Small works that build presses, moulds and steelwork move their heaviest pieces between bays where no crane reaches. They need a flat-deck rail transfer cart, driven by one person walking beside it with a wired or radio control. A small fabricator with its own foundry builds the carts to order, 40 a year, each for one customer. Its lathe takes 1,000 mm between centres and swings 400 mm.

The track is already laid: 1,435 mm gauge, 43 kg/m rail with a 70 mm head. It feeds three phases at 36 V, 160 A each, through the two running rails and a conductor rail on the centre line, whose top is 35 mm above theirs. The cart's metalwork must never bridge the two running rails.

Loads may stay on the deck for days, so the switchgear must be open to service underneath them. A stop button on the cart and one on the control must each cut the motor's power and set a brake.

| Need | Target or limit |
|---|---|
| Payload | 35 t, centre of gravity up to 100 mm across and 250 mm along from the deck's middle |
| Smallest stand under a load | four equal feet, 150 mm square, between the rails and within 1.2 m of the middle |
| Deck | 4.5 x 2.0 m or more; whole cart within 5.5 x 2.5 m |
| Deck height above rail | 700 mm at most |
| Clearance above rail, except wheels and current pick-up | 25 mm or more |
| Empty mass | 8 t at most, for the yard crane |
| Travel | 20 m/min with 5.5 kW, and a slow speed for placing |
| Track slope | up to 0.5 % |
| Stop after power fails | within 0.5 m |
| Duty | ten 60 m runs an hour, indoors, dusty, up to 35 °C |
| Cost to make | about 18,000 euros |

## Design

**What the wheels and the motor must carry**

I allow 7.2 t for the empty cart. With the load at its worst offset, on wheels 1,500 mm apart and a 3,950 mm wheelbase, one wheel carries 343/4 x (1 + 200/1500) x (1 + 500/3950) + 17.7 = 127 kN.

The full cart weighs 414 kN. Rolling at 1.5 % takes 6.2 kN, the slope 2.1 kN and a 3 s start 42.2 t x 0.111 m/s² = 4.7 kN. The pull needed is 13 kN.

**Getting the deck low, and other main choices**

| Choice | Taken | Rejected, and why |
|---|---|---|
| Wheels and beams | each wheel runs inside a box beam, between two bearings | beams above the wheels: 425 flange top + 10 gap + 20 deck leave 245 mm of beam under the limit, which sags 6 mm under the load instead of 1.2 |
| Wheel support | bearings on both sides, 7.9 kN m in the axle | overhung wheel at 125 mm: 127 x 0.125 = 15.9 kN m, twice as much |
| Drive | one motor on one axle | a motor for each driven wheel: two reducers, brakes and inverters against the cost aim |
| Motor voltage | 380 V through a transformer and inverter | 36 V direct: a start at several times rated current exceeds the track's 160 A |
| Switchgear | a cabinet that slides out | a fixed one: only 26 mm between its lid and the deck ribs |

**Frame**

Each beam has two 20 mm webs, 260 over their faces, with a 12 mm bottom flange; the 20 mm deck closes the box. The offset load puts 194 kN on one beam. Taken as a point load, that is 194 x 3.95/4 = 192 kN m. With only 330 mm of deck counted, the section modulus is 3.7 million mm³ and the stress 52 MPa. Strength therefore doesn't set the depth: the beam reaches down so that its bottom flange braces the upright legs of the bearing seats.

Channels cross between the beams every 650 mm, with ribs along the deck between them. A foot takes 86 kN. On the 368 mm panels beside the beams I estimate 230 MPa in the deck, above the 225 MPa yield of 20 mm S235, so two more rows of ribs halve those panels in the four middle bays.

**Keeping the two rails apart**

Axles, bearings and frame join all four hubs, so I insulate every rim from its hub. A laminate sleeve carries the load at 127,000/(232 x 40) = 14 MPa. Two laminate washers are clamped by six M12 studs at 35 kN each. One clamped face holds 0.15 x 210 kN x 0.131 m = 4.1 kN m, against 3 kN m a wheel when both share the peak torque. One wheel alone can take 6 kN m; whether the studs' insulating bushes hold the rest is still to be calculated.

The rim is 400 mm on the tread, and 1,420 over the flanges leaves 15 mm in the gauge. It is too wide for the lathe, so it is cast, milled round, hardened and ground.

**Axles, bearings and seats**

A whole drive axle would be 1,788 mm long. Two halves of 891 mm fit the lathe and meet in a gear coupling. Each idle wheel has its own stub axle and comes out alone. The wheel seat sees 7.9 kN m, or 80 MPa through the keyway. On the half that carries the reducer, peak torque raises this to 9.5 kN m and 97 MPa.

The 22220 roller bearings carry 64 kN each, and about 83 kN beside the reducer at peak torque. Their dynamic rating is around 400 kN and they turn at 16 rpm.

Each bearing sits in an angle housing: one foot takes the wheel load, the other the push along the track. Grooves in the feet key on to pads, which are milled in one setting after the frame is welded, so welding distortion doesn't reach the bearings.

**Drive and brake**

| | Needed | Available |
|---|---|---|
| Pull | 13 kN | 56 N m x 57.6 x 0.93 / 0.2 m = 15 kN |
| Speed | 20 m/min | 930/57.6 x 1.257 m = 20.3 m/min |
| Peak axle torque | 6,000 N m | reducer 6,300, coupling 7,100 N m |
| Torque arm, with the drive's weight | 11.9 kN | rubber bush, 15 kN |

The reducer hangs on the axle, so it needs no aligned base. Its lug, 555 mm from the axle, is held under a cross beam. The 80 N m spring-applied brake gives 80 x 57.6 / 0.2 = 23 kN at the rail. That stops the full cart in 0.34²/(2 x 0.55) = 0.1 m, plus about as much while the brake closes. A handle at the far end frees it by cable.

**Current from track to motor**

A copper-graphite brush presses on each wheel's inner face, and two sprung shoes run on the conductor rail, so every phase has two contacts. The conductor rail lifts a shoe 12 of its 25 mm.

Six 50 mm² leads run to a box under the far end with the isolator, the 10 kVA transformer and the breaker. The three leads from the near end, one of each phase, share one steel conduit, so their fields largely cancel and hardly heat it. A 380 V cable goes on to the 7.5 kW inverter in the cabinet. Cabinet cables follow in an energy chain and end in plugs. The stop buttons lie in series with both contactors' coils.

**Pieces and how they are made**

At 40 carts a year no press tool pays. Flat plate, sawn bar and sand castings do.

| Pieces | Material | Process |
|---|---|---|
| Webs, bottom flanges | S355 | laser; edges bevelled where spliced |
| Deck, ribs, diaphragms, gussets, clamp rings | S235 | laser |
| Bearing seats, collector arms, transformer tray | S235 | laser, bend |
| Cross beams, conduits, pads | S235 | saw; pads milled after welding |
| Wheel rims | 42CrMo4 | cast, mill, harden, grind |
| Hubs, housings | cast steel | cast, then turn or mill |
| Bearing covers | cast iron | cast, turn |
| Axles | 42CrMo4 | turn, mill keyways, grind |
| Insulators, brush holders, shoe guides | phenolic laminate | turn, mill, saw |
| Shoe posts; shoes | brass; copper | turn; saw and mill |
| Cabinet, pendant box | DC01, 2 mm | laser, bend, weld |

Bearings, seals, coupling, reducer, brake motor, transformer, switchgear, slides and plugs are bought.

**Assembly and service**

The beams are welded first, then joined by cross beams, ribs, end plates and deck. The pads are milled and drilled, and the frame painted. Wheels are built on their hubs and tested for insulation, then pressed on the axles. Complete wheelsets go on to their pads from below, held by two M20 bolts a housing. Transformer, collectors, brushes and cabinet follow.

The cabinet slides out 450 mm, until its back is 30 mm past the deck's edge, and its lid lifts off.

**Check against the brief**

- Payload 35 t: met in the frame by calculation, 52 MPa in the beams (yield 345 MPa) and 152 MPa in a cross beam if all four feet crowd at its middle (343 kN x 1.24 m/4 on 700,000 mm³, yield 235 MPa). The axles' 97 MPa of bending, or about 110 MPa while a flange pushes on the rail with 12.7 kN, must first be checked for fatigue at the keyed press fit.
- Four-foot stand: to be tested, once the deck stress on the 252 mm panels is worked out.
- Deck and outline: met, 5.0 x 2.2 m inside 5.5 x 2.5 m, with nothing beyond the deck while the cabinet is shut.
- Deck height: met, 625 of 700 mm.
- Clearance: met, 33 mm (limit 25) under the bearing seats and 50 mm under the motor flange; the motor's fins pass 32 mm over the conductor rail.
- Mass: met, about 5.0 t frame + 0.8 t wheelsets + 0.5 t drive and electrics = 6.3 t; to be weighed. Four gussets have 50 mm lifting holes.
- Travel: met, 20.3 m/min with 5.5 kW; the inverter gives a 4 m/min creep.
- Slope: met, 13 of 15 kN.
- Stop: about 0.2 m by calculation; brake delay to be tested.
- Rails kept apart: met by the insulated rims; each wheel's resistance is tested, but needs retesting in service as brush dust builds up.
- Stop buttons: met, each drops both contactors.
- Control: met, by wired pendant or radio.
- Track current: not shown; 15 A x 380/36 = 158 A of 160 A at full power, before the transformer's losses. These will probably pass the limit, so they must be added and the inverter's power limit set to suit.
- Service under load: met, the cabinet's lid comes clear of the deck and the transformer box opens at the cart's far end.
- Duty at 35 °C: to be tested. I estimate 15 K rise in the cabinet and 19 K in the transformer box; its open slots need dust filters, and the rise recalculating with them.
- Cost: not costed; prices and shop hours must be added up before release. One drive, flat plate and in-house castings serve it.

Three weak spots stay open. The four wheels are unsprung, so a low rail joint unloads one of them and overloads others; the buyer has to give the worst joint, and the frame's twist be calculated on it. Only one axle drives and brakes; 23 kN on its 185 kN needs a grip of 0.12, to be tested. A shoe off the conductor rail hangs 23 mm above rail level, where debris can catch it; the buyer must say where that rail has gaps.

Worse than these three is that there are no travel limits or obstacle sensors, because a tall load hides the far side of the track from someone walking beside the cart. Before release, each end needs a safety laser scanner and a limit switch that stop the cart. That need is missed, and the model still lacks both. Four things have to be worked out:

- where a scanner sees the full width of the cart's path, past the wheels and the gear at each end
- how far ahead it must look, from the measured stopping distance and the load's overhang
- where its 24 V supply, safety relay and cables go, as neither rail in the cabinet has more than 20 mm free and the cables already take 52 of the energy chain's 70 mm
- how each device stops travel one way only, so that the cart can back off.

The buyer has to say where the run ends, since the limit switches need strikers beside the track.

design.py (build123d, millimetres) builds the pieces and their assembly, and ends with product, the parts list, where each made piece names the folder of its shop programs. Part 1 of 4:

FILE: design.py
"""35 t rail transfer cart, fed with three phases at 36 V from its track. x across, y along the track, z up."""

import math

from build123d import *


# Deck and running gear; the cart stands on its flanges, the rail top lies at z = 25
DECK_L, DECK_W, DECK_T, DECK_Z = 5000, 2200, 20, 650
TOP = DECK_Z - DECK_T
TREAD_R, FLANGE_R, WHEEL_W = 200, 225, 130
AXLE_Y, AXLE_Z = 1975, FLANGE_R
BEAM_X = 750  # wheel centre for the 1435 gauge, 43 kg/m rail

# Main beams
BOX_W, WEB_T = 260, 20  # the deck closes the box
SPLICE_Y, SPLICE_LAND, SPLICE_ANGLE = -270, 4, 60  # butt weld in the right outer web, bevelled from both faces
SOLE_W, SOLE_T, SOLE_Z = 330, 12, 135
END_Y, END_T = 2474, 12
BEAM_END = END_Y - END_T
WEB_IN, WEB_OUT, BOX_GAP = BEAM_X - BOX_W / 2, BEAM_X + BOX_W / 2, BOX_W - 2 * WEB_T
WEB_H = TOP - SOLE_Z - SOLE_T
SEAT_UP, SEAT_SIDE, SEAT_T, SEAT_R, SEAT_LEG = 125, 140, 15, 40, 292
SEAT_Z, SEAT_Y = AXLE_Z + SEAT_UP, AXLE_Y - SEAT_SIDE
LEG_BACK, NOSE_H = SEAT_Y - SEAT_T, TOP - SEAT_Z - SEAT_T
WHEEL_SLOT, SEAT_SLOT, SOLE_SLOT = 150, 355, 85
WINDOW_FROM, WINDOW_TO, WINDOW_H = 2045, 2150, 45
HEEL_L, HEEL_FOOT, HEEL_H, HEEL_T, NUT_ROOM = 185, 140, 77, 12, 38
SEAT_RIB_Z, RIB_T = 235, 12
DIAPHRAGM_T, DIAPHRAGM_PITCH, SNIPE = 12, 416, 25

# Deck edge and gussets
SIDE_X, SIDE_T, SIDE_H, SIDE_L = 1088, 15, 130, 4980
OVERHANG, LEDGE = SIDE_X - SIDE_T - WEB_OUT, (SOLE_W - BOX_W) / 2
END_H, CUTOUT_H, CUTOUT_TOP = 285, 168, 405
GUSSET_YS = (2226, 1946)
LIFT_Y, LIFT_T, LIFT_KNEE, LIFT_HOLE, LIFT_HOLE_AT = 1665, 20, 225, 50, (155, -203)
OUTRIGGER_ROOT, OUTRIGGER_TIP = 125, 100

# Deck grid
CROSS_PITCH, CROSS_T = 650, 14
CROSS_H, CROSS_W, AXLE_BEAM_H, AXLE_BEAM_W = 360, 100, 200, 75  # channels of even wall
CROSS_Z = TOP - CROSS_H
DECK_RIB_X, DECK_RIB_H, DECK_RIB_T = 252, 168, 20
DECK_RIB_XS = (DECK_RIB_X, -DECK_RIB_X, 0)
# In the four middle bays two more rows halve the outer panels, where a quarter of the load on a foot of 150 x 150 would stress the deck to 230 MPa
OUTER_RIB_X = (DECK_RIB_X + WEB_IN) / 2
BAY_RIBS = [(bay, x) for bay in range(6) for x in DECK_RIB_XS + ((OUTER_RIB_X, -OUTER_RIB_X) if 0 < bay < 5 else ())]
BAY_RIB_L, END_RIB_L = CROSS_PITCH - CROSS_T, BEAM_END - 3 * CROSS_PITCH - CROSS_T / 2

# Wheel, hub and insulation
WHEEL_X = BEAM_X - WHEEL_W / 2
RIM_R, DISH_R, DISH_DEPTH, FLANGE_TIP, FLANGE_ROOT = 172, 160, 42, 19, 25
HUB_BORE, HUB_L, HUB_BOSS_R, HUB_R, DISC_R, DISC_T, INSULATION = 110, 136, 80, 110, 146, 12, 6
LAND_W, LAND_R, WHEEL_BORE_R = 40, DISC_R + 3, HUB_R + INSULATION  # the rim's land between the insulators
LAND_Z, HUB_X = (WHEEL_W - LAND_W) / 2, BEAM_X - HUB_L / 2
DRAW_GAP, SLEEVE_LEAD = 2, 4  # barrel, sleeve and bushes end short of the clamp ring, so that its nuts squeeze the rim
STACK = LAND_W + 2 * INSULATION
SLEEVE_L = STACK - DRAW_GAP
STUD_D, STUD_L, STUD_R, STUD_ANGLES = 12, 80, 131, range(30, 360, 60)  # DIN 938
BUSH_D, BUSH_PLAY = 18, 0.5  # the play inside and outside each bush takes up what the hole patterns differ
PRESS = 0.09  # interference on the diameter

# Angle housings with 22220 spherical roller bearings (ISO 15: 100 x 180 x 46)
HOUSING_OFF, HOUSING_W, EAR_W, HOUSING_R, EAR_L, EAR_T, EAR_PAST = 125, 80, 76, 115, 165, 44, 25
# Two pads in the seat key each housing by its grooves; they are milled and drilled in one setting of the welded frame
PAD_W, PAD_T, PAD_STOCK, PAD_BASE, GROOVE_W, TONGUE_PLAY, SEAT_GAP = 60, 12, 3, 5, 50, 0.1, 6
FOOT_UP, FOOT_SIDE, GROOVE_DEPTH = SEAT_UP - SEAT_GAP, SEAT_SIDE - SEAT_GAP, PAD_T - SEAT_GAP
BOLT_OFF, BOLT_HOLE, SPOT_D, CAST_STOCK, DRAFT = 138, 22, 40, 3, 1
NIPPLE_ANGLE = 210  # the nipples face the cart's ends
FIXTURE_HOLES, FIXTURE_D = ((-98, 100), (116, -84)), 6.6  # hold-down holes
BEARING_D, BEARING_OD, BEARING_W, FLOAT = 100, 180, 46, 2
COVER_R, COVER_T, CROWN_R, CROWN_H = 113, 14, 82, 5
COVER_SCREW_R, COVER_SCREWS, COVER_SINK = 100, (60, 180, 300), 18  # ISO 10642 M8
HOUSING_BORE = BEARING_OD + 0.04  # G7, so that the ring can float
SPIGOT_R, SPIGOT_IN = BEARING_OD / 2 - 0.03, 82
SEAL_SPIGOT = (HOUSING_W - BEARING_W) / 2 - FLOAT
BLIND_SPIGOT = SEAL_SPIGOT + 2 * FLOAT - 0.2  # leaves the locating bearing its end play
SEAL_D, SEAL_OD, SEAL_W = 120, 150, 12  # DIN 3760
INNER_X, OUTER_X = BEAM_X - HOUSING_OFF, BEAM_X + HOUSING_OFF
INNER_BEARING_X, OUTER_BEARING_X = INNER_X - BEARING_W / 2, OUTER_X - BEARING_W / 2 - FLOAT
SPACER_L = OUTER_BEARING_X - HUB_X - HUB_L
LOCKNUT_X, LOCKNUT_T = INNER_BEARING_X - SPACER_L, 18

# Axles: a stub for each idle wheel; the drive axle is two halves, since a whole one is longer than the lathe
AXLE_START, AXLE_END = 3, OUTER_BEARING_X + BEARING_W - 2
SHAFT_D, NECK_D, NECK_X, THREAD_X, THREAD_PITCH = 90, 96, 510, 548, 2
JOURNAL_D = BEARING_D + 0.02  # m6
AXLE_PLATE_R, AXLE_PLATE_T, AXLE_SCREW_R = 59, 20, 28
HUB_KEY, COUPLING_KEY, DRIVE_KEY = (28, 16, 100, 10), (25, 14, 160, 9), (25, 14, 280, 9)  # DIN 6885: width, height, length, depth
HUB_KEY_X, COUPLING_KEY_X, KEY_ROOF = BEAM_X, 89, 0.4
COUPLING_R, COUPLING_L, COUPLING_FLANGE, COUPLING_BOLT_R, COUPLING_HUB_R = 102, 172, 18, 87, 65
SET_SCREW_D, SET_SCREW_L = 12, 20

# Drive: three helical stages with centre distances 160, 112 and 80
REDUCER_SLEEVE, REDUCER_W, ADAPTER_Z = 310, 260, 210
REDUCER_X = -(NECK_X - REDUCER_SLEEVE / 2)
STAGES = ((160, 63, 17), (112, 70, 18), (80, 64, 16))  # centre distance, wheel teeth, pinion teeth
SHAFT_AT = [-sum(s[0] for s in STAGES[:k]) for k in range(4)]
RATIO = math.prod(wheel / pinion for _, wheel, pinion in STAGES)
MOTOR_X, MOTOR_Y = REDUCER_X + ADAPTER_Z, AXLE_Y + SHAFT_AT[3]
MOTOR_FLANGE_R, MOTOR_BOLT_R, MOTOR_SPIGOT_R, MOTOR_FLANGE_T = 150, 132.5, 115, 14  # IEC 60072 flange FF265
MOTOR_TORQUE, MOTOR_RPM, EFFICIENCY = 56, 930, 0.93
MOTOR_BEARINGS_Z, TERMINAL_BOX_Z, MOTOR_SOCKET_AT, RELEASE_LEVER = (8, 335), 230, (-35, 165, 290), (40, 180, 400)
SHEATH_STOP_Z, SHEATH_SEAT, SHEATH_D, RELEASE_WIRE_D, RELEASE_EYE_Y = 470, 12, 6, 2, RELEASE_LEVER[1] - 8  # the hand release's Bowden cable
TORQUE_ARM, LUG_T, LUG_R, CHEEK_T, LUG_PLAY = 555, 40, 40, 15, 5  # the lug's rubber bush floats along its pin
TORQUE_PIN_D, TORQUE_BUSH_D = 25, 50  # ISO 7379 shoulder
TORQUE_Y = AXLE_Y - TORQUE_ARM

# Cradle and cabinet
CRADLE_FRONT, CRADLE_L, CRADLE_X, CRADLE_Z, FLOOR_T, FLOOR_LIP = -2425, 650, DECK_RIB_X + DECK_RIB_T / 2, 170, 5, 8
LEG_W, LEG_T, LEG_L, RAIL_H, SLIDE_Z, RAIL_SCREW_YS, RAIL_SLOT = 40, 6, 400, 50, 245, (-260, -10, 240), 4
SHIM_T, SHIM_L = 3, 540  # changed for thinner or thicker ones until the slides run parallel
CRADLE_Y = CRADLE_FRONT + CRADLE_L / 2
CAB_W, CAB_D, CAB_H, CAB_Z, CAB_FRONT, SHEET, SHEET_R = 480, 350, 208, 223, -2430, 2, 2
CAB_Y, BEND = CAB_FRONT + CAB_D / 2, SHEET + SHEET_R
LID_H, LID_OVER, CORNER_GAP = 21, 7, 0.3
FOAM_T, FOAM_W, LID_GAP = 4.5, 5, 3  # the lid rails stop the lid with its foam squeezed by a third
LID_Z = CAB_Z + CAB_H + LID_GAP + SHEET
LID_RAIL_H, LID_RAIL_W, LID_SCREW_IN, LID_SCREW_YS = 45, 28, 17, (-135, 45)
CONTROL_XS, CONTROL_Z, CONTROL_HOLE = (-80, 0, 80), 355, 22.5  # IEC 60947-5-1 panel holes
HANDLE_X, HANDLE_Z = 55, 302
SLIDE_H, SLIDE_TRAVEL, SLIDE_SCREW_YS = 53, 450, (-130, 130)  # the whole cabinet comes out past the deck
PANEL_W, PANEL_D, PANEL_LIFT, PANEL_POSTS = 410, 270, 10, [(x, y) for x in (-195, 195) for y in (-122, 122)]
PANEL_Y, PANEL_Z = CAB_Y + 10, CAB_Z + PANEL_LIFT + SHEET
DIN_RAILS, DIN_SCREW_IN = ((-65, 68, 270), (-137, -62, 135)), 12  # IEC 60715 rail: x, y, length
INVERTER_AT, INVERTER_FEET = (84, -62), [(x, y) for x in (-90, 90) for y in (-63, 63)]  # 50 of free air at each end of its heat sink
VENT_CUTOUT, VENT_Z, FAN_X, OUTLET_Y = 92, 332, 160, -45  # filter fan in the back, outlet filter in the left wall
CONTROL_TRANSFORMER_AT, CONTROL_TRANSFORMER_FEET = (135, 68), (-46, 46)
LARGE_SOCKETS, SMALL_SOCKETS = ((-105, 385), (-150, 385)), ((-160, 342), (-195, 342), (-195, 385))  # supply, motor; beacon, aerial, pendant
EARTH_XS, EARTH_Z, LID_EARTH_AT = (-50, -15, 20, 55), 335, (190, 100)  # a stud each for supply, motor, inverter and lid

# Energy chain behind the cabinet
CHAIN_X, CHAIN_Y, CHAIN_R, CHAIN_W, CHAIN_H, CHAIN_END_L, CHAIN_SCREW_X = -150, -1880, 75, 86, 30, 40, 51
CHAIN_Z, CHAIN_LOOP_Y = CRADLE_Z + CHAIN_H / 2, CHAIN_Y + CHAIN_END_L + SLIDE_TRAVEL / 2
CARRIER_W, CARRIER_T, CARRIER_R, CARRIER_H, CARRIER_Z = 124, 4, 5, 70, CRADLE_Z + 2 * CHAIN_R

# A brush at each wheel
BRUSH_Y, BRUSH_Z, BRUSH_W, BRUSH_H, BRUSH_L, BRUSH_PLAY = 2175, 286, 24, 32, 50, 0.3
HOLDER_X, HOLDER_L, HOLDER_H, HOLDER_T, HOLDER_COVER_T = 637, 86, 86, 33, 10
HOLDER_SCREWS = [(x, side * y) for x, y in ((-32, 29), (32, 33)) for side in (-1, 1)]  # uneven, so that the cover fits one way only
FIXING_SCREWS, FIXING_SINK, FIXING_SINK_D = [(0, -30), (0, 30)], 18, 13  # these keep the holder on its hanger with the cover off
HOLDER_FRONT = BRUSH_Y + BRUSH_W / 2 + BRUSH_PLAY
HANGER_T, BRUSH_LIFT, BRUSH_WEAR, STUD_X, STUD_COLLAR, POCKET_END = 10, 8, 15, 645, 12, 603
BRUSH_SPRING = dict(wire=1.4, outer=22, coils=10, fitted=WHEEL_X - BRUSH_L - POCKET_END, free=90)  # 26 N on a new brush, 19 N on a worn one

# Two third-rail collectors, hanging on their stops; the conductor rail, its top at z = 60, lifts them by half their stroke
SHOE_Z, SHOE_W, SHOE_L, SHOE_FLAT, SHOE_ANGLE, SHOE_T, SHOE_LIFT = 48, 56, 360, 70, 10, 32, 25
WEAR_BLOCK_L, WEAR_BLOCK_T, WEAR_BLOCK_PLAY, SHOE_WEAR, WEAR_SCREW_YS, WEAR_THREAD = 160, 20, 0.4, 8, (-60, 60), 10
POST_YS, POST_D, POST_COLLAR = (-30, 30), 16, 22
GUIDE_Z, GUIDE_W, GUIDE_L, GUIDE_H, GUIDE_BOLTS = 142, 120, 130, 100, [(x, y) for x in (-46, 46) for y in (-45, 45)]
ARM_W, ARM_T, ARM_R, ARM_H, ARM_REACH, ARM_WINDOW, BRIDGE_T = 130, 8, 12, 170, 303, (60, 120), 10
ARM_Z, SHOE_YS = GUIDE_Z + GUIDE_H, [k * CROSS_PITCH - CROSS_T / 2 - ARM_REACH for k in (-2, 2)]
SHOE_SPRING = dict(wire=2.5, outer=29, coils=6, fitted=GUIDE_Z - SHOE_Z - SHOE_T, free=78)

# Transformer box under the far end, with the isolator and the main breaker
TRAY_W, TRAY_T, TRAY_R, TRAY_Z, TRAY_FROM, TRAY_L = 800, 6, 10, 105, 2150, 280
TRAY_TO, TRAY_FLOOR, TRAY_INSIDE = TRAY_FROM + TRAY_L, TRAY_Z + TRAY_T, TRAY_W - 2 * TRAY_T
HOOD_T, HOOD_R, HOOD_Z, GEAR_Z = 4, 5, 459, 283
COVER_BAR_W, COVER_BAR_L, COVER_BAR_SCREWS = 25, 300, ((0, -120), (0, 120))
VENT_W, VENT_L, VENT_PITCH, VENT_COUNT, VENT_ROWS = 5, 70, 10, 70, (-125, 125)  # air enters above the floor and leaves under the hood
TRANSFORMER_X, TRANSFORMER_Y, FOOT_T = -170, 2280, 12
TRANSFORMER_FEET, COIL_XS, LV_STUD_Y, LV_STUD_Z = [(x, y) for x in (-150, 150) for y in (-95, 95)], (-120, 0, 120), -82, 300
ISOLATOR_X, ISOLATOR_EAR, ISOLATOR_H, ISOLATOR_POLE, ISOLATOR_WAYS = 275, 60, 160, 35, (30, 55)
BREAKER_X, BREAKER_RAIL_L, EARTH_BOLTS = 135, 120, ((120, 2395), (170, 2395), (220, 2395))
TRAY_GLANDS = [*[(1, y, 420) for y in (2190, 2240, 2290, 2340, 2390)], (1, 2190, 150), (-1, 2190, 378)]  # side, y, z
TAB_L, TAB_W, TAB_T, TAB_HOLE, RELEASE_Y, RELEASE_Z = 70, 50, 4, 45, 2410, 230  # tabs for the aerial and the brake's release handle

# Conduits under the cross beams and guides under the axle beams
CONDUIT_D, CONDUIT_WALL, CONDUIT_FROM, CONDUIT_L, PENDANT_CONDUIT_L, LEAD_GUIDE_L = 48, 4, -1340, 2760, 800, 150
CONDUIT_Z, MOTOR_CONDUIT_X, PENDANT_CONDUIT_X, LEAD_CONDUIT_X = CROSS_Z - CONDUIT_D / 2, 400, 472, 545
AXLE_GUIDE_Z, AXLE_GUIDE_XS, AXLE_GUIDE_FROM = TOP - AXLE_BEAM_H - CONDUIT_D / 2, (480, 555), (-1995, 1905)
DUCT_D, DUCT_WALL, DUCT_L, DUCT_Y, DUCT_Z, DUCT_THREAD = 34, 7, 280, -200, 550, 12

# Pendant box and beacon
PBOX_Y, PBOX_Z, PBOX_L, PBOX_OUT, PBOX_H, PBOX_FRONT_H = -270, 360, 330, 135, 205, 105
PBOX_NOTCH, PBOX_BOLT_Y, PBOX_BOLT_Z = (42, 104, 50), 110, 30
BEACON_X, BEACON_Y, BEACON_Z, BEACON_SCREW_R, BEACON_PLATE, BEACON_PLATE_T = 385, -2385, 515, 57, 140, 8

WASHER_T, NYLON_T = 1.6, 1  # ISO 7089 M6 and M8; sealing washer M5
PITCH = {5: 0.8, 6: 1, 8: 1.25, 10: 1.5, 12: 1.75, 20: 2.5, 25: 1.5}
ON_FLOOR = (Align.CENTER, Align.CENTER, Align.MIN)
HANGING = (Align.CENTER, Align.CENTER, Align.MAX)


# ---------------------------------------------------------------- sketching

def polygon(corners):
    """Adds an outline to the open sketch. A corner is (x, y), (x, y, "R", radius) or (x, y, "C", chamfer)."""
    Polygon(*[corner[:2] for corner in corners], align=None)
    for x, y, *edge in corners:
        if edge:
            (fillet if edge[0] == "R" else chamfer)(vertices().sort_by_distance((x, y, 0))[0], edge[1])


def mirrored(half):
    return half + [(-x, *rest) for x, *rest in reversed(half)]


def folded(line, thickness, radius):
    """The section of a sheet that lies to the left of a line and is bent at its corners."""
    headings = [math.atan2(b[1] - a[1], b[0] - a[0]) for a, b in zip(line, line[1:])]
    near, far = [], []
    for (x, y), before, after in zip(line, headings[:1] + headings, headings + headings[-1:]):
        turn = math.remainder(after - before, math.tau)
        reach, way = thickness / math.cos(turn / 2), before + turn / 2
        radii = (radius + thickness, radius) if turn > 0 else (radius, radius + thickness)
        near.append((x, y, "R", radii[0]) if turn else (x, y))
        far.append((x - reach * math.sin(way), y + reach * math.cos(way), *(("R", radii[1]) if turn else ())))
    return near + far[::-1]


def circle_of(radius, angles):
    return [(radius * math.cos(math.radians(a)), radius * math.sin(math.radians(a))) for a in angles]


def at_height(points, z):
    return Locations(*[(x, y, z) for x, y in points])


def tapped_hole(size, depth):
    Hole(size / 2, depth)
    Hole((size - PITCH[size]) / 2, depth + 3 * PITCH[size])


def ring(inner, outer, low, high, edge=0):
    corners = [(inner, low), (outer, low), (outer, high), (inner, high)]
    return [(r, z, "C", edge) if edge and r else (r, z) for r, z in corners]


def steps(*lands):
    """The half section of a solid shaft from (radius, from, to)."""
    return [(0, lands[0][1]), *[(r, z) for r, *ends in lands for z in ends], (0, lands[-1][2])]


def place(origin, z=(0, 0, 1), x=None):
    return Plane(origin, x_dir=x or ((0, 1, 0) if z[0] else (1, 0, 0)), z_dir=z).location


# ---------------------------------------------------------------- frame

def make_deck():
    with BuildPart() as deck:
        with BuildSketch():
            RectangleRounded(DECK_W, DECK_L, 3)
        extrude(amount=DECK_T)
    return deck.part


def make_web():
    with BuildPart() as web:
        with BuildSketch():
            polygon(mirrored([
                (BEAM_END, 0), (BEAM_END, -NOSE_H), (WINDOW_TO, -NOSE_H),
                (WINDOW_TO, WINDOW_H - NOSE_H, "R", 10), (WINDOW_FROM, WINDOW_H - NOSE_H, "R", 10), (WINDOW_FROM, -NOSE_H),
                (LEG_BACK, -NOSE_H, "R", SEAT_R + SEAT_T), (LEG_BACK, -WEB_H)]))
        extrude(amount=WEB_T / 2, both=True)
    return web.part


def make_duct_web():
    with BuildPart() as web:
        add(make_web())
        with Locations((DUCT_Y, DUCT_Z - TOP)):
            Hole(DUCT_D / 2 + 0.05)
    return web.part


PBOX_TAPS = [(PBOX_Y + side * PBOX_BOLT_Y, PBOX_Z - PBOX_BOLT_Z - TOP) for side in (-1, 1)]


def spliced_web(way, bevelled=True):
    """The right outer web before the splice (way -1) or behind it (way 1)."""
    run = (WEB_T - SPLICE_LAND) / 2 / math.tan(math.radians(SPLICE_ANGLE)) * bevelled
    with BuildPart() as web:
        add(make_duct_web())
        with BuildSketch(Plane.XZ):
            edge = [(SPLICE_Y + way * run, -WEB_T / 2), (SPLICE_Y, -SPLICE_LAND / 2), (SPLICE_Y, SPLICE_LAND / 2), (SPLICE_Y + way * run, WEB_T / 2)]
            polygon([*edge, (-way * DECK_L, WEB_T / 2), (-way * DECK_L, -WEB_T / 2)][::way])
        extrude(amount=WEB_H, both=True, mode=Mode.SUBTRACT)
        with Locations(PBOX_TAPS[way > 0]):
            Hole(4)  # M8
    return web.part


def make_box_web():
    return spliced_web(1)


def make_web_end():
    return spliced_web(-1)


def make_bottom_flange():
    slot = [(LEG_BACK, WHEEL_SLOT / 2), (LEG_BACK - SOLE_SLOT, WHEEL_SLOT / 2, "R", 15)]
    with BuildPart() as flange:
        with BuildSketch():
            polygon(mirrored([(LEG_BACK, SOLE_W / 2), *slot, *[(x, -y, *edge) for x, y, *edge in slot[::-1]], (LEG_BACK, -SOLE_W / 2)]))
        extrude(amount=SOLE_T)
    return flange.part


def diaphragm(height):
    with BuildPart() as plate:
        with BuildSketch():
            Rectangle(BOX_GAP, height, align=(Align.CENTER, Align.MAX))
            chamfer(vertices(), SNIPE)  # clears the beam's seams and vents its cells
        extrude(amount=DIAPHRAGM_T / 2, both=True)
    return plate.part


def make_diaphragm():
    return diaphragm(WEB_H)


def make_nose_diaphragm():
    return diaphragm(NOSE_H)


SEAT_LINE = [(SEAT_Y - BEAM_END, 0), (0, 0), (0, -SEAT_LEG)]


def make_seat():
    with BuildPart() as seat:
        with BuildSketch(Plane.YZ):
            polygon(folded(SEAT_LINE, SEAT_T, SEAT_R))
        extrude(amount=SOLE_W / 2, both=True)
        with BuildSketch():
            RectangleRounded(WHEEL_SLOT, 2 * SEAT_SLOT, 15)
        extrude(amount=SEAT_LEG, both=True, mode=Mode.SUBTRACT)
        for side in (-1, 1):
            with Locations((side * HOUSING_OFF, -SEAT_SIDE - BOLT_OFF), place((side * HOUSING_OFF, 0, -SEAT_UP - BOLT_OFF), (0, 1, 0))):
                Hole(BOLT_HOLE / 2, SEAT_T)
    return seat.part


PAD_FROM, PAD_TO, TONGUE_W = BOLT_OFF - EAR_L, BOLT_OFF + EAR_PAST, GROOVE_W - TONGUE_PLAY


def make_seat_pad():
    with BuildPart() as pad:
        with BuildSketch(Plane.YZ.offset(PAD_FROM)):
            polygon(mirrored([(PAD_W / 2, 0), (PAD_W / 2, PAD_BASE), (TONGUE_W / 2, PAD_BASE), (TONGUE_W / 2, PAD_T, "C", 1)]))
        extrude(amount=PAD_TO - PAD_FROM)
        Hole(BOLT_HOLE / 2)
    return pad.part


def make_heel():
    nut = AXLE_Z - BOLT_OFF - SOLE_Z
    with BuildPart() as heel:
        with BuildSketch():
            polygon([(0, 0), (HEEL_L, 0), (HEEL_FOOT, -HEEL_H), (0, -HEEL_H), (0, nut - NUT_ROOM / 2),
                     (NUT_ROOM, nut - NUT_ROOM / 2, "R", 6), (NUT_ROOM, nut + NUT_ROOM / 2, "R", 6), (0, nut + NUT_ROOM / 2)])
        extrude(amount=HEEL_T / 2, both=True)
    return heel.part


SEAT_RIB_L = LEG_BACK - LIFT_Y - LIFT_T / 2


def make_seat_rib():
    with BuildPart() as rib:
        Box(LEDGE, SEAT_RIB_L, RIB_T)
    return rib.part


def make_wheel_gusset():
    with BuildPart() as gusset:
        with BuildSketch():
            polygon([(0, 0, "C", 15), (OVERHANG, 0), (OVERHANG, -SIDE_H), (LEDGE, -NOSE_H), (0, -NOSE_H)])
        extrude(amount=RIB_T / 2, both=True)
    return gusset.part


def make_lifting_gusset():
    with BuildPart() as gusset:
        with BuildSketch():
            polygon([(0, 0, "C", 15), (OVERHANG, 0), (OVERHANG, -SIDE_H), (OVERHANG + SIDE_T, -SIDE_H),
                     (OVERHANG + SIDE_T, -LIFT_KNEE), (LEDGE, -WEB_H), (0, -WEB_H)])
        extrude(amount=LIFT_T / 2, both=True)
        with Locations(LIFT_HOLE_AT):
            Hole(LIFT_HOLE / 2)
    return gusset.part


def make_outrigger():
    with BuildPart() as rib:
        with BuildSketch():
            polygon([(0, 0, "C", 15), (OVERHANG, 0), (OVERHANG, -OUTRIGGER_TIP), (0, -OUTRIGGER_ROOT)])
        extrude(amount=RIB_T / 2, both=True)
    return rib.part


def make_end_plate():
    with BuildPart() as plate:
        with BuildSketch():
            polygon(mirrored([(SIDE_X - SIDE_T, 0), (SIDE_X - SIDE_T, -SIDE_H), (BEAM_X + SOLE_W / 2, -END_H),
                              (BEAM_X - SOLE_W / 2, -END_H), (CUTOUT_TOP, -CUTOUT_H, "R", 6)]))
        extrude(amount=END_T / 2, both=True)
    return plate.part


def make_side_bar():
    with BuildPart() as bar:
        Box(SIDE_T, SIDE_L, SIDE_H)
    return bar.part


def channel(height, width):
    """A channel along x with its back on z = 0."""
    with BuildPart() as beam:
        with BuildSketch(Plane.YZ):
            Rectangle(height, width, align=(Align.CENTER, Align.MIN))
            with Locations((0, CROSS_T)):
                Rectangle(height - 2 * CROSS_T, width, align=(Align.CENTER, Align.MIN), mode=Mode.SUBTRACT)
        extrude(amount=WEB_IN, both=True)
    return beam.part


def make_cross_beam():
    return channel(CROSS_H, CROSS_W)


def make_axle_beam():
    return channel(AXLE_BEAM_H, AXLE_BEAM_W)


def deck_rib(length):
    with BuildPart() as rib:
        with BuildSketch():
            polygon([(CROSS_W, 0), (length, 0), (length, -DECK_RIB_H), (0, -DECK_RIB_H), (0, -CROSS_T - 2, "C", 12), (CROSS_W, -CROSS_T - 2, "R", 10)])
        extrude(amount=DECK_RIB_T / 2, both=True)
    return rib.part


def make_bay_rib():
    return deck_rib(BAY_RIB_L)


def make_end_rib():
    return deck_rib(END_RIB_L)


CHEEK_PIN = (TORQUE_Y - 2 * CROSS_PITCH + CROSS_T / 2, AXLE_Z - CROSS_Z)


def make_torque_cheek():
    tip, foot = CHEEK_PIN[0] + LUG_R, CHEEK_PIN[1] - LUG_R
    with BuildPart() as cheek:
        with BuildSketch():
            polygon([(10, 0), (tip, 0, "R", 20), (tip, foot, "R", 30), (CROSS_W - 20, foot), (10, -20)])
        extrude(amount=CHEEK_T / 2, both=True)
        with Locations(CHEEK_PIN):
            Hole(TORQUE_PIN_D / 2)  # reamed through both cheeks after welding
    return cheek.part


def make_beam_stiffener():
    """Backs the flange that the torque cheeks hang on."""
    height = CROSS_H - 2 * CROSS_T
    with BuildPart() as stiffener:
        with BuildSketch():
            polygon([(0, 0, "C", 15), (CROSS_W - CROSS_T, 0), (CROSS_W - CROSS_T, height), (0, height, "C", 15)])
        extrude(amount=RIB_T / 2, both=True)
    return stiffener.part


def tube(diameter, wall, length):
    with BuildPart() as pipe:
        with BuildSketch():
            Circle(diameter / 2)
            Circle(diameter / 2 - wall, mode=Mode.SUBTRACT)
        extrude(amount=length)
    return pipe.part


def make_motor_conduit():
    return tube(CONDUIT_D, CONDUIT_WALL, CONDUIT_L)


def make_pendant_conduit():
    return tube(CONDUIT_D, CONDUIT_WALL, PENDANT_CONDUIT_L)


def make_lead_guide():
    return tube(CONDUIT_D, CONDUIT_WALL, LEAD_GUIDE_L)


def make_beam_duct():
    with BuildPart() as duct:
        add(tube(DUCT_D, DUCT_WALL, DUCT_L))
        with Locations((0, 0, DUCT_L)):
            tapped_hole(25, DUCT_THREAD)  # M25 x 1.5 for a cable gland
    return duct.part


def make_tab():
    with BuildPart() as tab:
        with BuildSketch():
            polygon([(0, -TAB_W / 2), (TAB_L, -TAB_W / 2, "R", 15), (TAB_L, TAB_W / 2, "R", 15), (0, TAB_W / 2)])
        extrude(amount=TAB_T)
        with Locations((TAB_HOLE, 0)):
            Hole(8.25)
    return tab.part


def make_cradle_leg():
    with BuildPart() as leg:
        with BuildSketch():
            polygon([(0, 0), (LEG_W, 0), (LEG_W, LEG_T), (LEG_T, LEG_T), (LEG_T, LEG_W), (0, LEG_W)])
        extrude(amount=LEG_L)
    return leg.part


def make_cradle_rail():
    with BuildPart() as rail:
        with BuildSketch():
            Rectangle(CRADLE_L - 2 * LEG_W, RAIL_H)
            with Locations(*[(y, 0) for y in RAIL_SCREW_YS]):
                SlotCenterToCenter(RAIL_SLOT, 6.6, rotation=90, mode=Mode.SUBTRACT)
        extrude(amount=LEG_T / 2, both=True)
    return rail.part


def make_shim():
    with BuildPart() as shim:
        with BuildSketch():
            with Locations((RAIL_SCREW_YS[1], 0)):
                RectangleRounded(SHIM_L, RAIL_H, 3)
            with Locations(*[(y, -RAIL_H / 2) for y in RAIL_SCREW_YS]):  # it drops in over the slackened screws
                SlotCenterToCenter(RAIL_H, 7, rotation=90, mode=Mode.SUBTRACT)
        extrude(amount=SHIM_T / 2, both=True)
    return shim.part


CHAIN_TAPS = [(CHAIN_X + side * CHAIN_SCREW_X, CHAIN_Y - CRADLE_Y) for side in (-1, 1)]


def make_cradle_floor():
    x, y, tongue = CRADLE_X + LEG_W + FLOOR_LIP, CRADLE_L / 2 + FLOOR_LIP, CHAIN_LOOP_Y + 20 - CRADLE_Y
    left, right = CHAIN_X - CARRIER_W / 2, CHAIN_X + CARRIER_W / 2
    with BuildPart() as floor:
        with BuildSketch():  # the energy chain rolls on the tongue
            polygon([(x, -y, "R", 3), (x, y, "R", 3), (right, y, "R", 10), (right, tongue, "R", 10), (left, tongue, "R", 10), (left, y, "R", 10), (-x, y, "R", 3), (-x, -y, "R", 3)])
        extrude(amount=FLOOR_T)
        with Locations(*CHAIN_TAPS):
            Hole(2.5)  # M5
    return floor.part


def make_brush_hanger():
    with BuildPart() as hanger:
        with BuildSketch():
            polygon(mirrored([(HOLDER_L / 2, SEAT_Z - BRUSH_Z), (HOLDER_L / 2, -HOLDER_H / 2, "R", 3)]))
        extrude(amount=HANGER_T / 2, both=True)
        with Locations(*HOLDER_SCREWS, *FIXING_SCREWS):
            Hole(3)  # M6
    return hanger.part


BEACON_SCREWS = circle_of(BEACON_SCREW_R, (90, 210, 330))


def make_beacon_bracket():
    with BuildPart() as bracket:
        with BuildSketch():
            polygon(mirrored([(BEACON_PLATE / 2, -BEAM_END - BEACON_Y), (BEACON_PLATE / 2, BEACON_PLATE / 2, "R", 20)]))
        extrude(amount=BEACON_PLATE_T)
        Hole(10)
        with Locations(*BEACON_SCREWS):
            Hole(3)  # M6
    return bracket.part


# ---------------------------------------------------------------- wheelsets

RIM_INSIDE = [(WHEEL_BORE_R, LAND_Z, "C", 1), (LAND_R, LAND_Z), (LAND_R, DISH_DEPTH), (DISH_R, DISH_DEPTH, "R", 10), (RIM_R, 0)]
RIM_OUTSIDE = [(FLANGE_R, 0), (FLANGE_R, FLANGE_TIP), (TREAD_R + 10, FLANGE_ROOT), (TREAD_R, FLANGE_ROOT, "R", 5), (TREAD_R, WHEEL_W, "C", 2)]
WHEEL_SECTION = RIM_INSIDE + RIM_OUTSIDE + [(r, WHEEL_W - z, *edge) for r, z, *edge in reversed(RIM_INSIDE)]
STUDS, BUSH_HOLE, BUSH_BORE = circle_of(STUD_R, STUD_ANGLES), BUSH_D + BUSH_PLAY, STUD_D + BUSH_PLAY


def make_wheel():
    with BuildPart() as wheel:
        with BuildSketch(Plane.XZ):
            polygon(WHEEL_SECTION)
        revolve(axis=Axis.Z)
        with at_height(STUDS, LAND_Z + LAND_W):
            CounterSinkHole(BUSH_HOLE / 2, BUSH_HOLE / 2 + 1, counter_sink_angle=90)
    return wheel.part


# The hub's disc lies outboard and its z runs inward. Six studs at 35 kN each clamp the rim between the insulating washers, and drive it
# through their bushes if it should slip. They stand out past the barrel, so they clock the rim before it meets its press fit.
BARREL_Z = (HUB_L - STACK) / 2
DISC_Z, RING_Z = BARREL_Z - DISC_T, BARREL_Z + SLEEVE_L
HUB_SECTION = [(HUB_BORE / 2, 0, "C", 1), (HUB_BOSS_R, 0, "C", 1), (HUB_BOSS_R, DISC_Z, "R", 5), (DISC_R, DISC_Z, "C", 1), (DISC_R, BARREL_Z, "C", 0.5),
               (HUB_R + PRESS / 2, BARREL_Z, "R", 1), (HUB_R + PRESS / 2, RING_Z, "C", 1), (HUB_BOSS_R, RING_Z, "R", 1),
               (HUB_BOSS_R, HUB_L, "C", 1), (HUB_BORE / 2, HUB_L, "C", 1)]


def keyway_top(bore, key):
    return bore / 2 + key[1] - key[3] + KEY_ROOF


def make_hub():
    with BuildPart() as hub:
        with BuildSketch(Plane.XZ):
            polygon(HUB_SECTION)
        revolve(axis=Axis.Z)
        Box(keyway_top(HUB_BORE, HUB_KEY), HUB_KEY[0], HUB_L, align=(Align.MIN, Align.CENTER, Align.MIN), mode=Mode.SUBTRACT)
        with Locations(*STUDS):
            Hole(STUD_D / 2)  # M12
    return hub.part


SLEEVE_R = WHEEL_BORE_R + PRESS / 2
SLEEVE_SECTION = [(HUB_R, 0, "C", 1.2), (SLEEVE_R, 0), (SLEEVE_R, SLEEVE_L - SLEEVE_LEAD), (SLEEVE_R - 1, SLEEVE_L), (HUB_R, SLEEVE_L)]


def make_insulating_sleeve():
    with BuildPart() as sleeve:
        with BuildSketch(Plane.XZ):
            polygon(SLEEVE_SECTION)
        revolve(axis=Axis.Z)
    return sleeve.part


WASHER_SECTION = ring(WHEEL_BORE_R + 0.25, DISC_R, 0, INSULATION)


def make_insulating_washer():
    with BuildPart() as washer:
        with BuildSketch(Plane.XZ):
            polygon(WASHER_SECTION)
        revolve(axis=Axis.Z)
        with Locations(*STUDS):
            Hole(BUSH_HOLE / 2)
    return washer.part


def make_insulating_bush():
    return tube(BUSH_D, (BUSH_D - BUSH_BORE) / 2, SLEEVE_L)


def make_clamp_ring():
    with BuildPart() as clamp:
        with BuildSketch():
            Circle(DISC_R)
            Circle(HUB_BOSS_R + 1, mode=Mode.SUBTRACT)
        extrude(amount=DISC_T)
        with Locations(*STUDS):
            Hole(6.75)
    return clamp.part


COLLAR_X, SEAT_END = INNER_BEARING_X + BEARING_W, HUB_X + HUB_L - 2
RELIEF_X, RELIEF_W, RELIEF_D = LOCKNUT_X + 2, 4, 96.8
WHEEL_END = [
    (BEARING_D / 2, RELIEF_X), (RELIEF_D / 2, RELIEF_X), (RELIEF_D / 2, RELIEF_X + RELIEF_W),
    (JOURNAL_D / 2, RELIEF_X + RELIEF_W), (JOURNAL_D / 2, COLLAR_X, "R", 1.5), (SEAL_D / 2, COLLAR_X, "C", 1.5), (SEAL_D / 2, HUB_X, "C", 0.5),
    ((HUB_BORE + PRESS) / 2, HUB_X, "R", 1), ((HUB_BORE + PRESS) / 2, SEAT_END, "C", 1), (JOURNAL_D / 2, SEAT_END, "R", 1),
    (JOURNAL_D / 2, AXLE_END, "C", 1.5), (0, AXLE_END)]
STUB_SECTION = [(0, THREAD_X), (BEARING_D / 2, THREAD_X, "C", 1.5), *WHEEL_END]
AXLE_SECTION = [(0, AXLE_START), (SHAFT_D / 2, AXLE_START, "C", 1.5), (SHAFT_D / 2, NECK_X, "R", 1), (NECK_D / 2, NECK_X, "C", 0.5),
                (NECK_D / 2, THREAD_X), (BEARING_D / 2, THREAD_X + (BEARING_D - NECK_D) / 2), *WHEEL_END]
PLATE_SINK = 26.9  # ISO 10642 M12
CENTRE_D, AXLE_SCREWS, AXLE_THREAD = 10, circle_of(AXLE_SCREW_R, (90, 270)), 22
AXLE_KEYS = [(HUB_KEY, HUB_KEY_X, HUB_BORE), (COUPLING_KEY, COUPLING_KEY_X, SHAFT_D)]
REDUCER_KEY = (DRIVE_KEY, -REDUCER_X, SHAFT_D)


def key_seat(key, middle, diameter):
    return place((diameter / 2 - key[3], 0, middle), (1, 0, 0), (0, 0, 1))


def keyed_axle(section, keys):
    with BuildPart() as axle:
        with BuildSketch(Plane.XZ):
            polygon(section)
        revolve(axis=Axis.Z)
        with Locations(place((0, 0, section[0][1])), place((0, 0, AXLE_END), (0, 0, -1))):
            Cone(CENTRE_D / 2, 0, CENTRE_D / 2 / math.tan(math.radians(30)), align=ON_FLOOR, mode=Mode.SUBTRACT)
        for key, middle, diameter in keys:
            with BuildSketch(Plane(key_seat(key, middle, diameter))):
                SlotOverall(key[2], key[0])
            extrude(amount=key[1], mode=Mode.SUBTRACT)
        with at_height(AXLE_SCREWS, AXLE_END):
            tapped_hole(12, AXLE_THREAD)
    return axle.part


def make_stub_axle():
    return keyed_axle(STUB_SECTION, AXLE_KEYS[:1])


def make_half_axle():
    return keyed_axle(AXLE_SECTION, AXLE_KEYS)


def make_drive_half_axle():
    return keyed_axle(AXLE_SECTION, AXLE_KEYS + [REDUCER_KEY])


SPACER_SECTION = ring(BEARING_D / 2 + 0.05, SEAL_D / 2, 0, SPACER_L, 1)


def make_spacer():
    with BuildPart() as spacer:
        with BuildSketch(Plane.XZ):
            polygon(SPACER_SECTION)
        revolve(axis=Axis.Z)
    return spacer.part


def make_axle_plate():
    with BuildPart() as plate:
        Cylinder(AXLE_PLATE_R, AXLE_PLATE_T, align=ON_FLOOR)
        with at_height(AXLE_SCREWS, AXLE_PLATE_T):
            CounterSinkHole(6.75, PLATE_SINK / 2, counter_sink_angle=90)
    return plate.part


HOUSING_SCREWS, HOUSING_THREAD, NIPPLE_THREAD = circle_of(COVER_SCREW_R, [a + 90 for a in COVER_SCREWS]), 20, 8
EAR_SEATS = [place((-BOLT_OFF, FOOT_UP - EAR_T, 0), (0, -1, 0), (0, 0, 1)), place((FOOT_SIDE - EAR_T, -BOLT_OFF, 0), (-1, 0, 0), (0, 0, 1))]
NIPPLE_SEAT, EAR_PAD = Rot(0, 0, NIPPLE_ANGLE) * place((HOUSING_R - 2, 0, 0), (1, 0, 0)), 2


def housing_casting(face_stock=0):
    """The angle housing as cast, parted on z = 0; x points to the cart's middle and y up."""
    top, side = FOOT_UP + CAST_STOCK, FOOT_SIDE + CAST_STOCK
    under, behind = FOOT_UP - EAR_T - EAR_PAD, FOOT_SIDE - EAR_T - EAR_PAD
    with BuildPart() as casting:
        with BuildSketch():
            polygon([(-EAR_L, top), (EAR_PAST, top), *circle_of(HOUSING_R - 5, (55, 35)), (side, EAR_PAST), (side, -EAR_L), (behind, -EAR_L, "R", 6),
                     (behind, 0), (0, 0), (0, under), (-EAR_L, under, "R", 6)][::-1])
            Circle(HOUSING_R)
            fillet(vertices().filter_by(lambda v: abs(math.hypot(v.X, v.Y) - HOUSING_R) < 0.01), 10)
        extrude(amount=EAR_W / 2, taper=DRAFT)
        with BuildSketch(Plane.XY.offset(EAR_W / 2)):
            Circle(HOUSING_R - 1)
        extrude(amount=(HOUSING_W - EAR_W) / 2 + face_stock, taper=DRAFT)
        mirror(about=Plane.XY)
    return casting.part


def make_housing():
    with BuildPart() as housing:
        add(housing_casting())
        split(bisect_by=Plane.XZ.offset(-FOOT_UP))
        split(bisect_by=Plane.YZ.offset(FOOT_SIDE), keep=Keep.BOTTOM)
        with Locations((0, FOOT_UP)):
            Box(2 * EAR_L, 2 * GROOVE_DEPTH, GROOVE_W, mode=Mode.SUBTRACT)
        with Locations((FOOT_SIDE, 0)):
            Box(2 * GROOVE_DEPTH, 2 * EAR_L, GROOVE_W, mode=Mode.SUBTRACT)
        Hole(HOUSING_BORE / 2)
        chamfer(edges().filter_by(GeomType.CIRCLE).filter_by(lambda e: abs(e.radius - HOUSING_BORE / 2) < 0.01), 1)
        for face in (-1, 1):
            with at_height(HOUSING_SCREWS, face * HOUSING_W / 2):
                tapped_hole(8, HOUSING_THREAD)
        with Locations(*EAR_SEATS):
            Hole(BOLT_HOLE / 2, EAR_T)
            Cylinder(SPOT_D / 2, 2 * EAR_PAD, align=ON_FLOOR, mode=Mode.SUBTRACT)
        with Locations(NIPPLE_SEAT):
            Hole(3, NIPPLE_THREAD)  # M6, greases the bearing through its groove
            Hole(2.5, HOUSING_R - BEARING_OD / 2 + 2)
            Cylinder(6, 5, align=ON_FLOOR, mode=Mode.SUBTRACT)
        with Locations(*FIXTURE_HOLES):
            Hole(FIXTURE_D / 2)
    return housing.part


COVER_HOLES = circle_of(COVER_SCREW_R, COVER_SCREWS)
SEAL_COVER_SECTION = [
    (SPIGOT_IN, -SEAL_SPIGOT), (SPIGOT_R, -SEAL_SPIGOT, "C", 1), (SPIGOT_R, 0, "R", 1), (COVER_R, 0, "C", 0.5), (COVER_R, COVER_T, "C", 1.5),
    (SEAL_OD / 2, COVER_T, "C", 1), (SEAL_OD / 2, COVER_T - SEAL_W, "R", 0.5), (SEAL_D / 2 + 2, COVER_T - SEAL_W), (SEAL_D / 2 + 2, -6), (SPIGOT_IN, -6, "R", 2)]
BLIND_COVER_SECTION = [
    (0, 3), (SPIGOT_IN - 1, 3, "R", 4), (SPIGOT_IN, -BLIND_SPIGOT), (SPIGOT_R, -BLIND_SPIGOT, "C", 1), (SPIGOT_R, 0, "R", 1), (COVER_R, 0, "C", 0.5),
    (COVER_R, COVER_T, "C", 1.5), (CROWN_R, COVER_T, "R", 1), (CROWN_R, COVER_T + CROWN_H, "R", 3), (0, COVER_T + CROWN_H)]


def cover(section):
    with BuildPart() as lid:
        with BuildSketch(Plane.XZ):
            polygon(section)
        revolve(axis=Axis.Z)
        with at_height(COVER_HOLES, COVER_T):
            CounterSinkHole(4.5, COVER_SINK / 2, counter_sink_angle=90)
    return lid.part


def make_seal_cover():
    return cover(SEAL_COVER_SECTION)


def make_blind_cover():
    with BuildPart() as lid:
        add(cover(BLIND_COVER_SECTION))
        Hole(3)  # M6 for the relief valve
    return lid.part


# ---------------------------------------------------------------- transformer box

TRAY_LINE = [(-TRAY_W / 2, TOP - TRAY_Z), (-TRAY_W / 2, 0), (TRAY_W / 2, 0), (TRAY_W / 2, TOP - TRAY_Z)]
TRAY_BOLTS = [(TRANSFORMER_X + x, TRANSFORMER_Y + y - TRAY_FROM) for x, y in TRANSFORMER_FEET]
TRAY_TAPS = [*[((x, y - TRAY_FROM, 0), (0, 0, 1), 8) for x, y in EARTH_BOLTS],
             *[((side * TRAY_W / 2, y - TRAY_FROM, z - TRAY_Z), (-side, 0, 0), 25) for side, y, z in TRAY_GLANDS]]  # place, way, thread


def make_transformer_tray():
    with BuildPart() as tray:
        with BuildSketch(Plane.XZ):
            polygon(folded(TRAY_LINE, TRAY_T, TRAY_R))
        extrude(amount=-TRAY_L)
        with Locations(*TRAY_BOLTS):
            Hole(7)
        for spot, way, size in TRAY_TAPS:
            with Locations(place(spot, way)):
                Cylinder(size / 2, TRAY_T, align=ON_FLOOR, mode=Mode.SUBTRACT)
    return tray.part


HOOD_LINE = [(TRAY_L, HOOD_Z - TRAY_FLOOR), (0, HOOD_Z - TRAY_FLOOR), (0, 0)]
HOOD_TAPS = [(x + side * reach, 0, GEAR_Z - TRAY_FLOOR) for x, reach in ((ISOLATOR_X, ISOLATOR_EAR), (BREAKER_X, BREAKER_RAIL_L / 2 - DIN_SCREW_IN)) for side in (-1, 1)]


def make_transformer_hood():
    with BuildPart() as hood:
        with BuildSketch(Plane.YZ):
            polygon(folded(HOOD_LINE, HOOD_T, HOOD_R))
        extrude(amount=TRAY_INSIDE / 2, both=True)
        fillet(edges().filter_by(Axis.Y).group_by(Axis.Z)[0], TRAY_R)
        with Locations(*[place(spot, (0, 1, 0)) for spot in HOOD_TAPS]):
            Hole(2.5, HOOD_T)  # M5
    return hood.part


def make_cover_bar():
    with BuildPart() as bar:
        Box(COVER_BAR_W, COVER_BAR_L, TRAY_T, align=ON_FLOOR)
        with Locations(*COVER_BAR_SCREWS):
            Hole(3)  # M6
    return bar.part


COVER_BAR_X = (TRAY_INSIDE - COVER_BAR_W) / 2
TRAY_COVER_SCREWS = [(side * COVER_BAR_X, z) for side in (-1, 1) for _, z in COVER_BAR_SCREWS]


def make_transformer_cover():
    with BuildPart() as lid:
        with BuildSketch():
            polygon(mirrored([(TRAY_W / 2, TRAY_Z - GEAR_Z, "R", TRAY_R + TRAY_T), (TRAY_W / 2, HOOD_Z - GEAR_Z, "R", 3)]))
            with Locations(*[(0, z) for z in VENT_ROWS]), GridLocations(VENT_PITCH, 0, VENT_COUNT, 1):
                SlotOverall(VENT_L, VENT_W, rotation=90, mode=Mode.SUBTRACT)
        extrude(amount=SHEET)
        with Locations(*TRAY_COVER_SCREWS):
            Hole(3.3)
        with Locations((ISOLATOR_X, 0)):
            Hole(CONTROL_HOLE / 2)
    return lid.part


# ---------------------------------------------------------------- current collectors

ARM_LINE = [(-GUIDE_L / 2 - 25, 0), (ARM_REACH, 0), (ARM_REACH, ARM_H)]


def make_collector_arm():
    with BuildPart() as arm:
        with BuildSketch(Plane.YZ):
            polygon(folded(ARM_LINE, ARM_T, ARM_R))
        extrude(amount=ARM_W / 2, both=True)
        with BuildSketch():
            RectangleRounded(*ARM_WINDOW, 10)
        extrude(amount=ARM_T, mode=Mode.SUBTRACT)
        with Locations(*GUIDE_BOLTS):
            Hole(4)  # M8
    return arm.part


GUIDE_SINK, GUIDE_SINK_D = 30, 18


def make_collector_guide():
    with BuildPart() as guide:
        Box(GUIDE_W, GUIDE_L, GUIDE_H, align=ON_FLOOR)
        with Locations(*[(0, y) for y in POST_YS]):
            Hole(POST_D / 2)
        chamfer(edges().filter_by(GeomType.CIRCLE), 0.5)
        with Locations(*[place((x, y, 0), (0, 0, -1)) for x, y in GUIDE_BOLTS]):
            CounterBoreHole(4.5, GUIDE_SINK_D / 2, GUIDE_SINK)
    return guide.part

POST_L, POST_FOOT, POST_STUD, POST_RELIEF, POST_ROOT = ARM_Z - SHOE_Z - SHOE_T, 11, 28, 2, 3.9
POST_STOP = SHOE_SPRING["fitted"] - SHOE_LIFT
POST_SECTION = [(0, -POST_FOOT), (5, -POST_FOOT, "C", 1), (5, -POST_RELIEF), (POST_ROOT, -POST_RELIEF), (POST_ROOT, 0), (POST_COLLAR / 2, 0),
                (POST_COLLAR / 2, POST_STOP, "C", 0.5), (POST_D / 2 - 0.1, POST_STOP, "R", 0.5), (POST_D / 2 - 0.1, POST_L, "C", 0.5), (POST_ROOT, POST_L),
                (POST_ROOT, POST_L + POST_RELIEF), (5, POST_L + POST_RELIEF), (5, POST_L + POST_STUD, "C", 1), (0, POST_L + POST_STUD)]
POST_TOMMY, POST_TOMMY_Z = 6, 18


def make_collector_post():
    with BuildPart() as post:
        with BuildSketch(Plane.XZ):
            polygon(POST_SECTION)
        revolve(axis=Axis.Z)
        with Locations(place((0, 0, POST_TOMMY_Z), (1, 0, 0))):
            Hole(POST_TOMMY / 2)  # for the bar that screws it in
    return post.part


def ramp(y):
    """How high the shoe's underside lies above its sole."""
    return (y - SHOE_FLAT / 2) * math.tan(math.radians(SHOE_ANGLE))


WEAR_SLOT = WEAR_BLOCK_L + WEAR_BLOCK_PLAY
SHOE_RISE = SHOE_WEAR + ramp(SHOE_L / 2) - ramp(WEAR_SLOT / 2)


def make_collector_shoe():
    """Carries the wear block, whose ramps it continues until they have risen by the whole stroke."""
    with BuildPart() as shoe:
        with BuildSketch(Plane.YZ):
            polygon(mirrored([(WEAR_SLOT / 2, WEAR_BLOCK_T), (WEAR_SLOT / 2, SHOE_WEAR), (SHOE_L / 2, SHOE_RISE), (SHOE_L / 2, SHOE_T)]))
        extrude(amount=SHOE_W / 2, both=True)
        with Locations(*[(0, y) for y in POST_YS]):
            Hole(5)  # M10
        with Locations(*[(0, y) for y in WEAR_SCREW_YS]):
            Hole(3.3)
    return shoe.part


def make_collector_bridge():
    with BuildPart() as bridge:
        with BuildSketch():
            RectangleRounded(30, 92, 5)
        extrude(amount=BRIDGE_T)
        with Locations(*[(0, y) for y in POST_YS]):
            Hole(5.5)
    return bridge.part


def coil_spring(spring):
    return tube(spring["outer"], spring["wire"], spring["fitted"])


def make_shoe_spring():
    return coil_spring(SHOE_SPRING)


def make_brush_spring():
    return coil_spring(BRUSH_SPRING)


POCKET_W, POCKET_DEPTH, POCKET_R = BRUSH_H + 2 * BRUSH_PLAY, BRUSH_W + 2 * BRUSH_PLAY, 5  # the corners centre the spring


def make_brush_holder():
    with BuildPart() as holder:
        Box(HOLDER_L, HOLDER_H, HOLDER_T, align=HANGING)
        with BuildSketch():
            with Locations((POCKET_END - HOLDER_X, 0)):
                RectangleRounded(HOLDER_L + 20, POCKET_W, POCKET_R, align=(Align.MIN, Align.CENTER))
        extrude(amount=-POCKET_DEPTH, mode=Mode.SUBTRACT)
        with Locations(*HOLDER_SCREWS):
            Hole(3.3)
        with Locations(*FIXING_SCREWS):
            CounterBoreHole(3.3, FIXING_SINK_D / 2, FIXING_SINK)
    return holder.part


STUD_SLOT = (STUD_X - HOLDER_X - BRUSH_LIFT, STUD_X - HOLDER_X + BRUSH_WEAR)


def make_brush_cover():
    with BuildPart() as lid:
        Box(HOLDER_L, HOLDER_H, HOLDER_COVER_T, align=ON_FLOOR)
        with BuildSketch():
            with Locations((sum(STUD_SLOT) / 2 + 0.25, 0)):
                SlotCenterToCenter(STUD_SLOT[1] - STUD_SLOT[0], STUD_COLLAR + 0.5)
        extrude(amount=HOLDER_COVER_T, mode=Mode.SUBTRACT)
        with Locations(*HOLDER_SCREWS):
            Hole(3.3)
    return lid.part


# ---------------------------------------------------------------- cabinet and pendant box

SHELL_LINE = [(-CAB_W / 2, CAB_D / 2), (-CAB_W / 2, -CAB_D / 2), (CAB_W / 2, -CAB_D / 2), (CAB_W / 2, CAB_D / 2)]
FRONT_HOLES = [(x, CONTROL_Z - CAB_Z, CONTROL_HOLE) for x in CONTROL_XS] + [(x, HANDLE_Z - CAB_Z, 5.5) for x in (-HANDLE_X, HANDLE_X)]


def make_cabinet_shell():
    with BuildPart() as shell:
        with BuildSketch():
            polygon(folded(SHELL_LINE, SHEET, SHEET_R))
        extrude(amount=CAB_H)
        for x, z, diameter in FRONT_HOLES:
            with Locations(place((x, -CAB_D / 2, z), (0, 1, 0))):
                Hole(diameter / 2, SHEET)
        with Locations(*[place((0, y, SLIDE_Z - CAB_Z), (1, 0, 0)) for y in SLIDE_SCREW_YS]):
            Hole(3.3)
        with Locations((-CAB_W / 2, OUTLET_Y, VENT_Z - CAB_Z)):
            Box(2 * SHEET, VENT_CUTOUT, VENT_CUTOUT, mode=Mode.SUBTRACT)
    return shell.part


BACK_W, BACK_LINE = CAB_W - 2 * SHEET, [(SHEET - CAB_D / 2, 0), (CAB_D / 2, 0), (CAB_D / 2, CAB_H)]
BACK_HOLES = [*[(x, z - CAB_Z, 25.5) for x, z in LARGE_SOCKETS], *[(x, z - CAB_Z, 16.5) for x, z in SMALL_SOCKETS],
              *[(x, EARTH_Z - CAB_Z, 6) for x in EARTH_XS]]
STANDOFFS, STANDOFF_D = [(x, y + PANEL_Y - CAB_Y) for x, y in PANEL_POSTS], 7.1


def make_cabinet_back():
    with BuildPart() as back:
        with BuildSketch(Plane.YZ):
            polygon(folded(BACK_LINE, SHEET, SHEET_R))
        extrude(amount=BACK_W / 2, both=True)
        chamfer(edges().filter_by(Axis.Z).group_by(Axis.Y)[0], SHEET_R)
        for x, z, diameter in BACK_HOLES:
            with Locations(place((x, CAB_D / 2, z), (0, 1, 0))):
                Hole(diameter / 2, SHEET)
        with Locations((FAN_X, CAB_D / 2, VENT_Z - CAB_Z)):
            Box(VENT_CUTOUT, 2 * SHEET, VENT_CUTOUT, mode=Mode.SUBTRACT)
        with Locations(*STANDOFFS):
            Hole(STANDOFF_D / 2)
    return back.part


CAB_BACK = CAB_FRONT + CAB_D
CARRIER_LINE = [(CHAIN_Y + CHAIN_END_L / 2 - CAB_BACK, 0), (0, 0), (0, -CARRIER_H)]
CARRIER_TAPS = [(side * CHAIN_SCREW_X, CHAIN_Y - CAB_BACK) for side in (-1, 1)]


def make_chain_carrier():
    with BuildPart() as carrier:
        with BuildSketch(Plane.YZ):
            polygon(folded(CARRIER_LINE, CARRIER_T, CARRIER_R))
        extrude(amount=CARRIER_W / 2, both=True)
        with Locations(*CARRIER_TAPS):
            Hole(2.5)  # M5
    return carrier.part


LID_W, LID_D = CAB_W + 2 * LID_OVER, CAB_D + 2 * LID_OVER
LID_SCREWS = [(side * (CAB_W / 2 - SHEET - LID_SCREW_IN), y) for side in (-1, 1) for y in LID_SCREW_YS] + [(0, SHEET + LID_SCREW_IN - CAB_D / 2)]


def lid_line(width):
    return [(width / 2, -LID_H), (width / 2, 0), (-width / 2, 0), (-width / 2, -LID_H)]


def make_cabinet_lid():
    with BuildPart() as lid:
        with BuildSketch(Plane.YZ):
            polygon(folded(lid_line(LID_D), SHEET, SHEET_R))
        extrude(amount=LID_W / 2 - BEND - 1, both=True)
        with BuildSketch(Plane.XZ):
            polygon(folded(lid_line(LID_W), SHEET, SHEET_R))
        extrude(amount=LID_D / 2 - BEND - 1, both=True)
        with Locations((0, (SHEET - LID_D) / 2, -LID_H), (0, (LID_D - SHEET) / 2, -LID_H)):  # wings close the corners
            Box(LID_W - 2 * SHEET - 2 * CORNER_GAP, SHEET, LID_H - BEND - 1, align=ON_FLOOR)
        with Locations(((SHEET - LID_W) / 2, 0, -LID_H), ((LID_W - SHEET) / 2, 0, -LID_H)):
            Box(SHEET, LID_D - 2 * SHEET, LID_H - BEND - 1, align=ON_FLOOR)
        with Locations(*LID_SCREWS):
            Hole(2.75)
        with Locations(LID_EARTH_AT):
            Hole(3)
    return lid.part


LID_RAIL_LINE, CLINCH_D = [(0, -LID_RAIL_H), (0, 0), (-LID_RAIL_W, 0)], 6.4
LID_RAIL_Y = sum(LID_SCREW_YS) / 2
LID_RAIL_NUTS = [(-LID_SCREW_IN, y - LID_RAIL_Y) for y in LID_SCREW_YS]
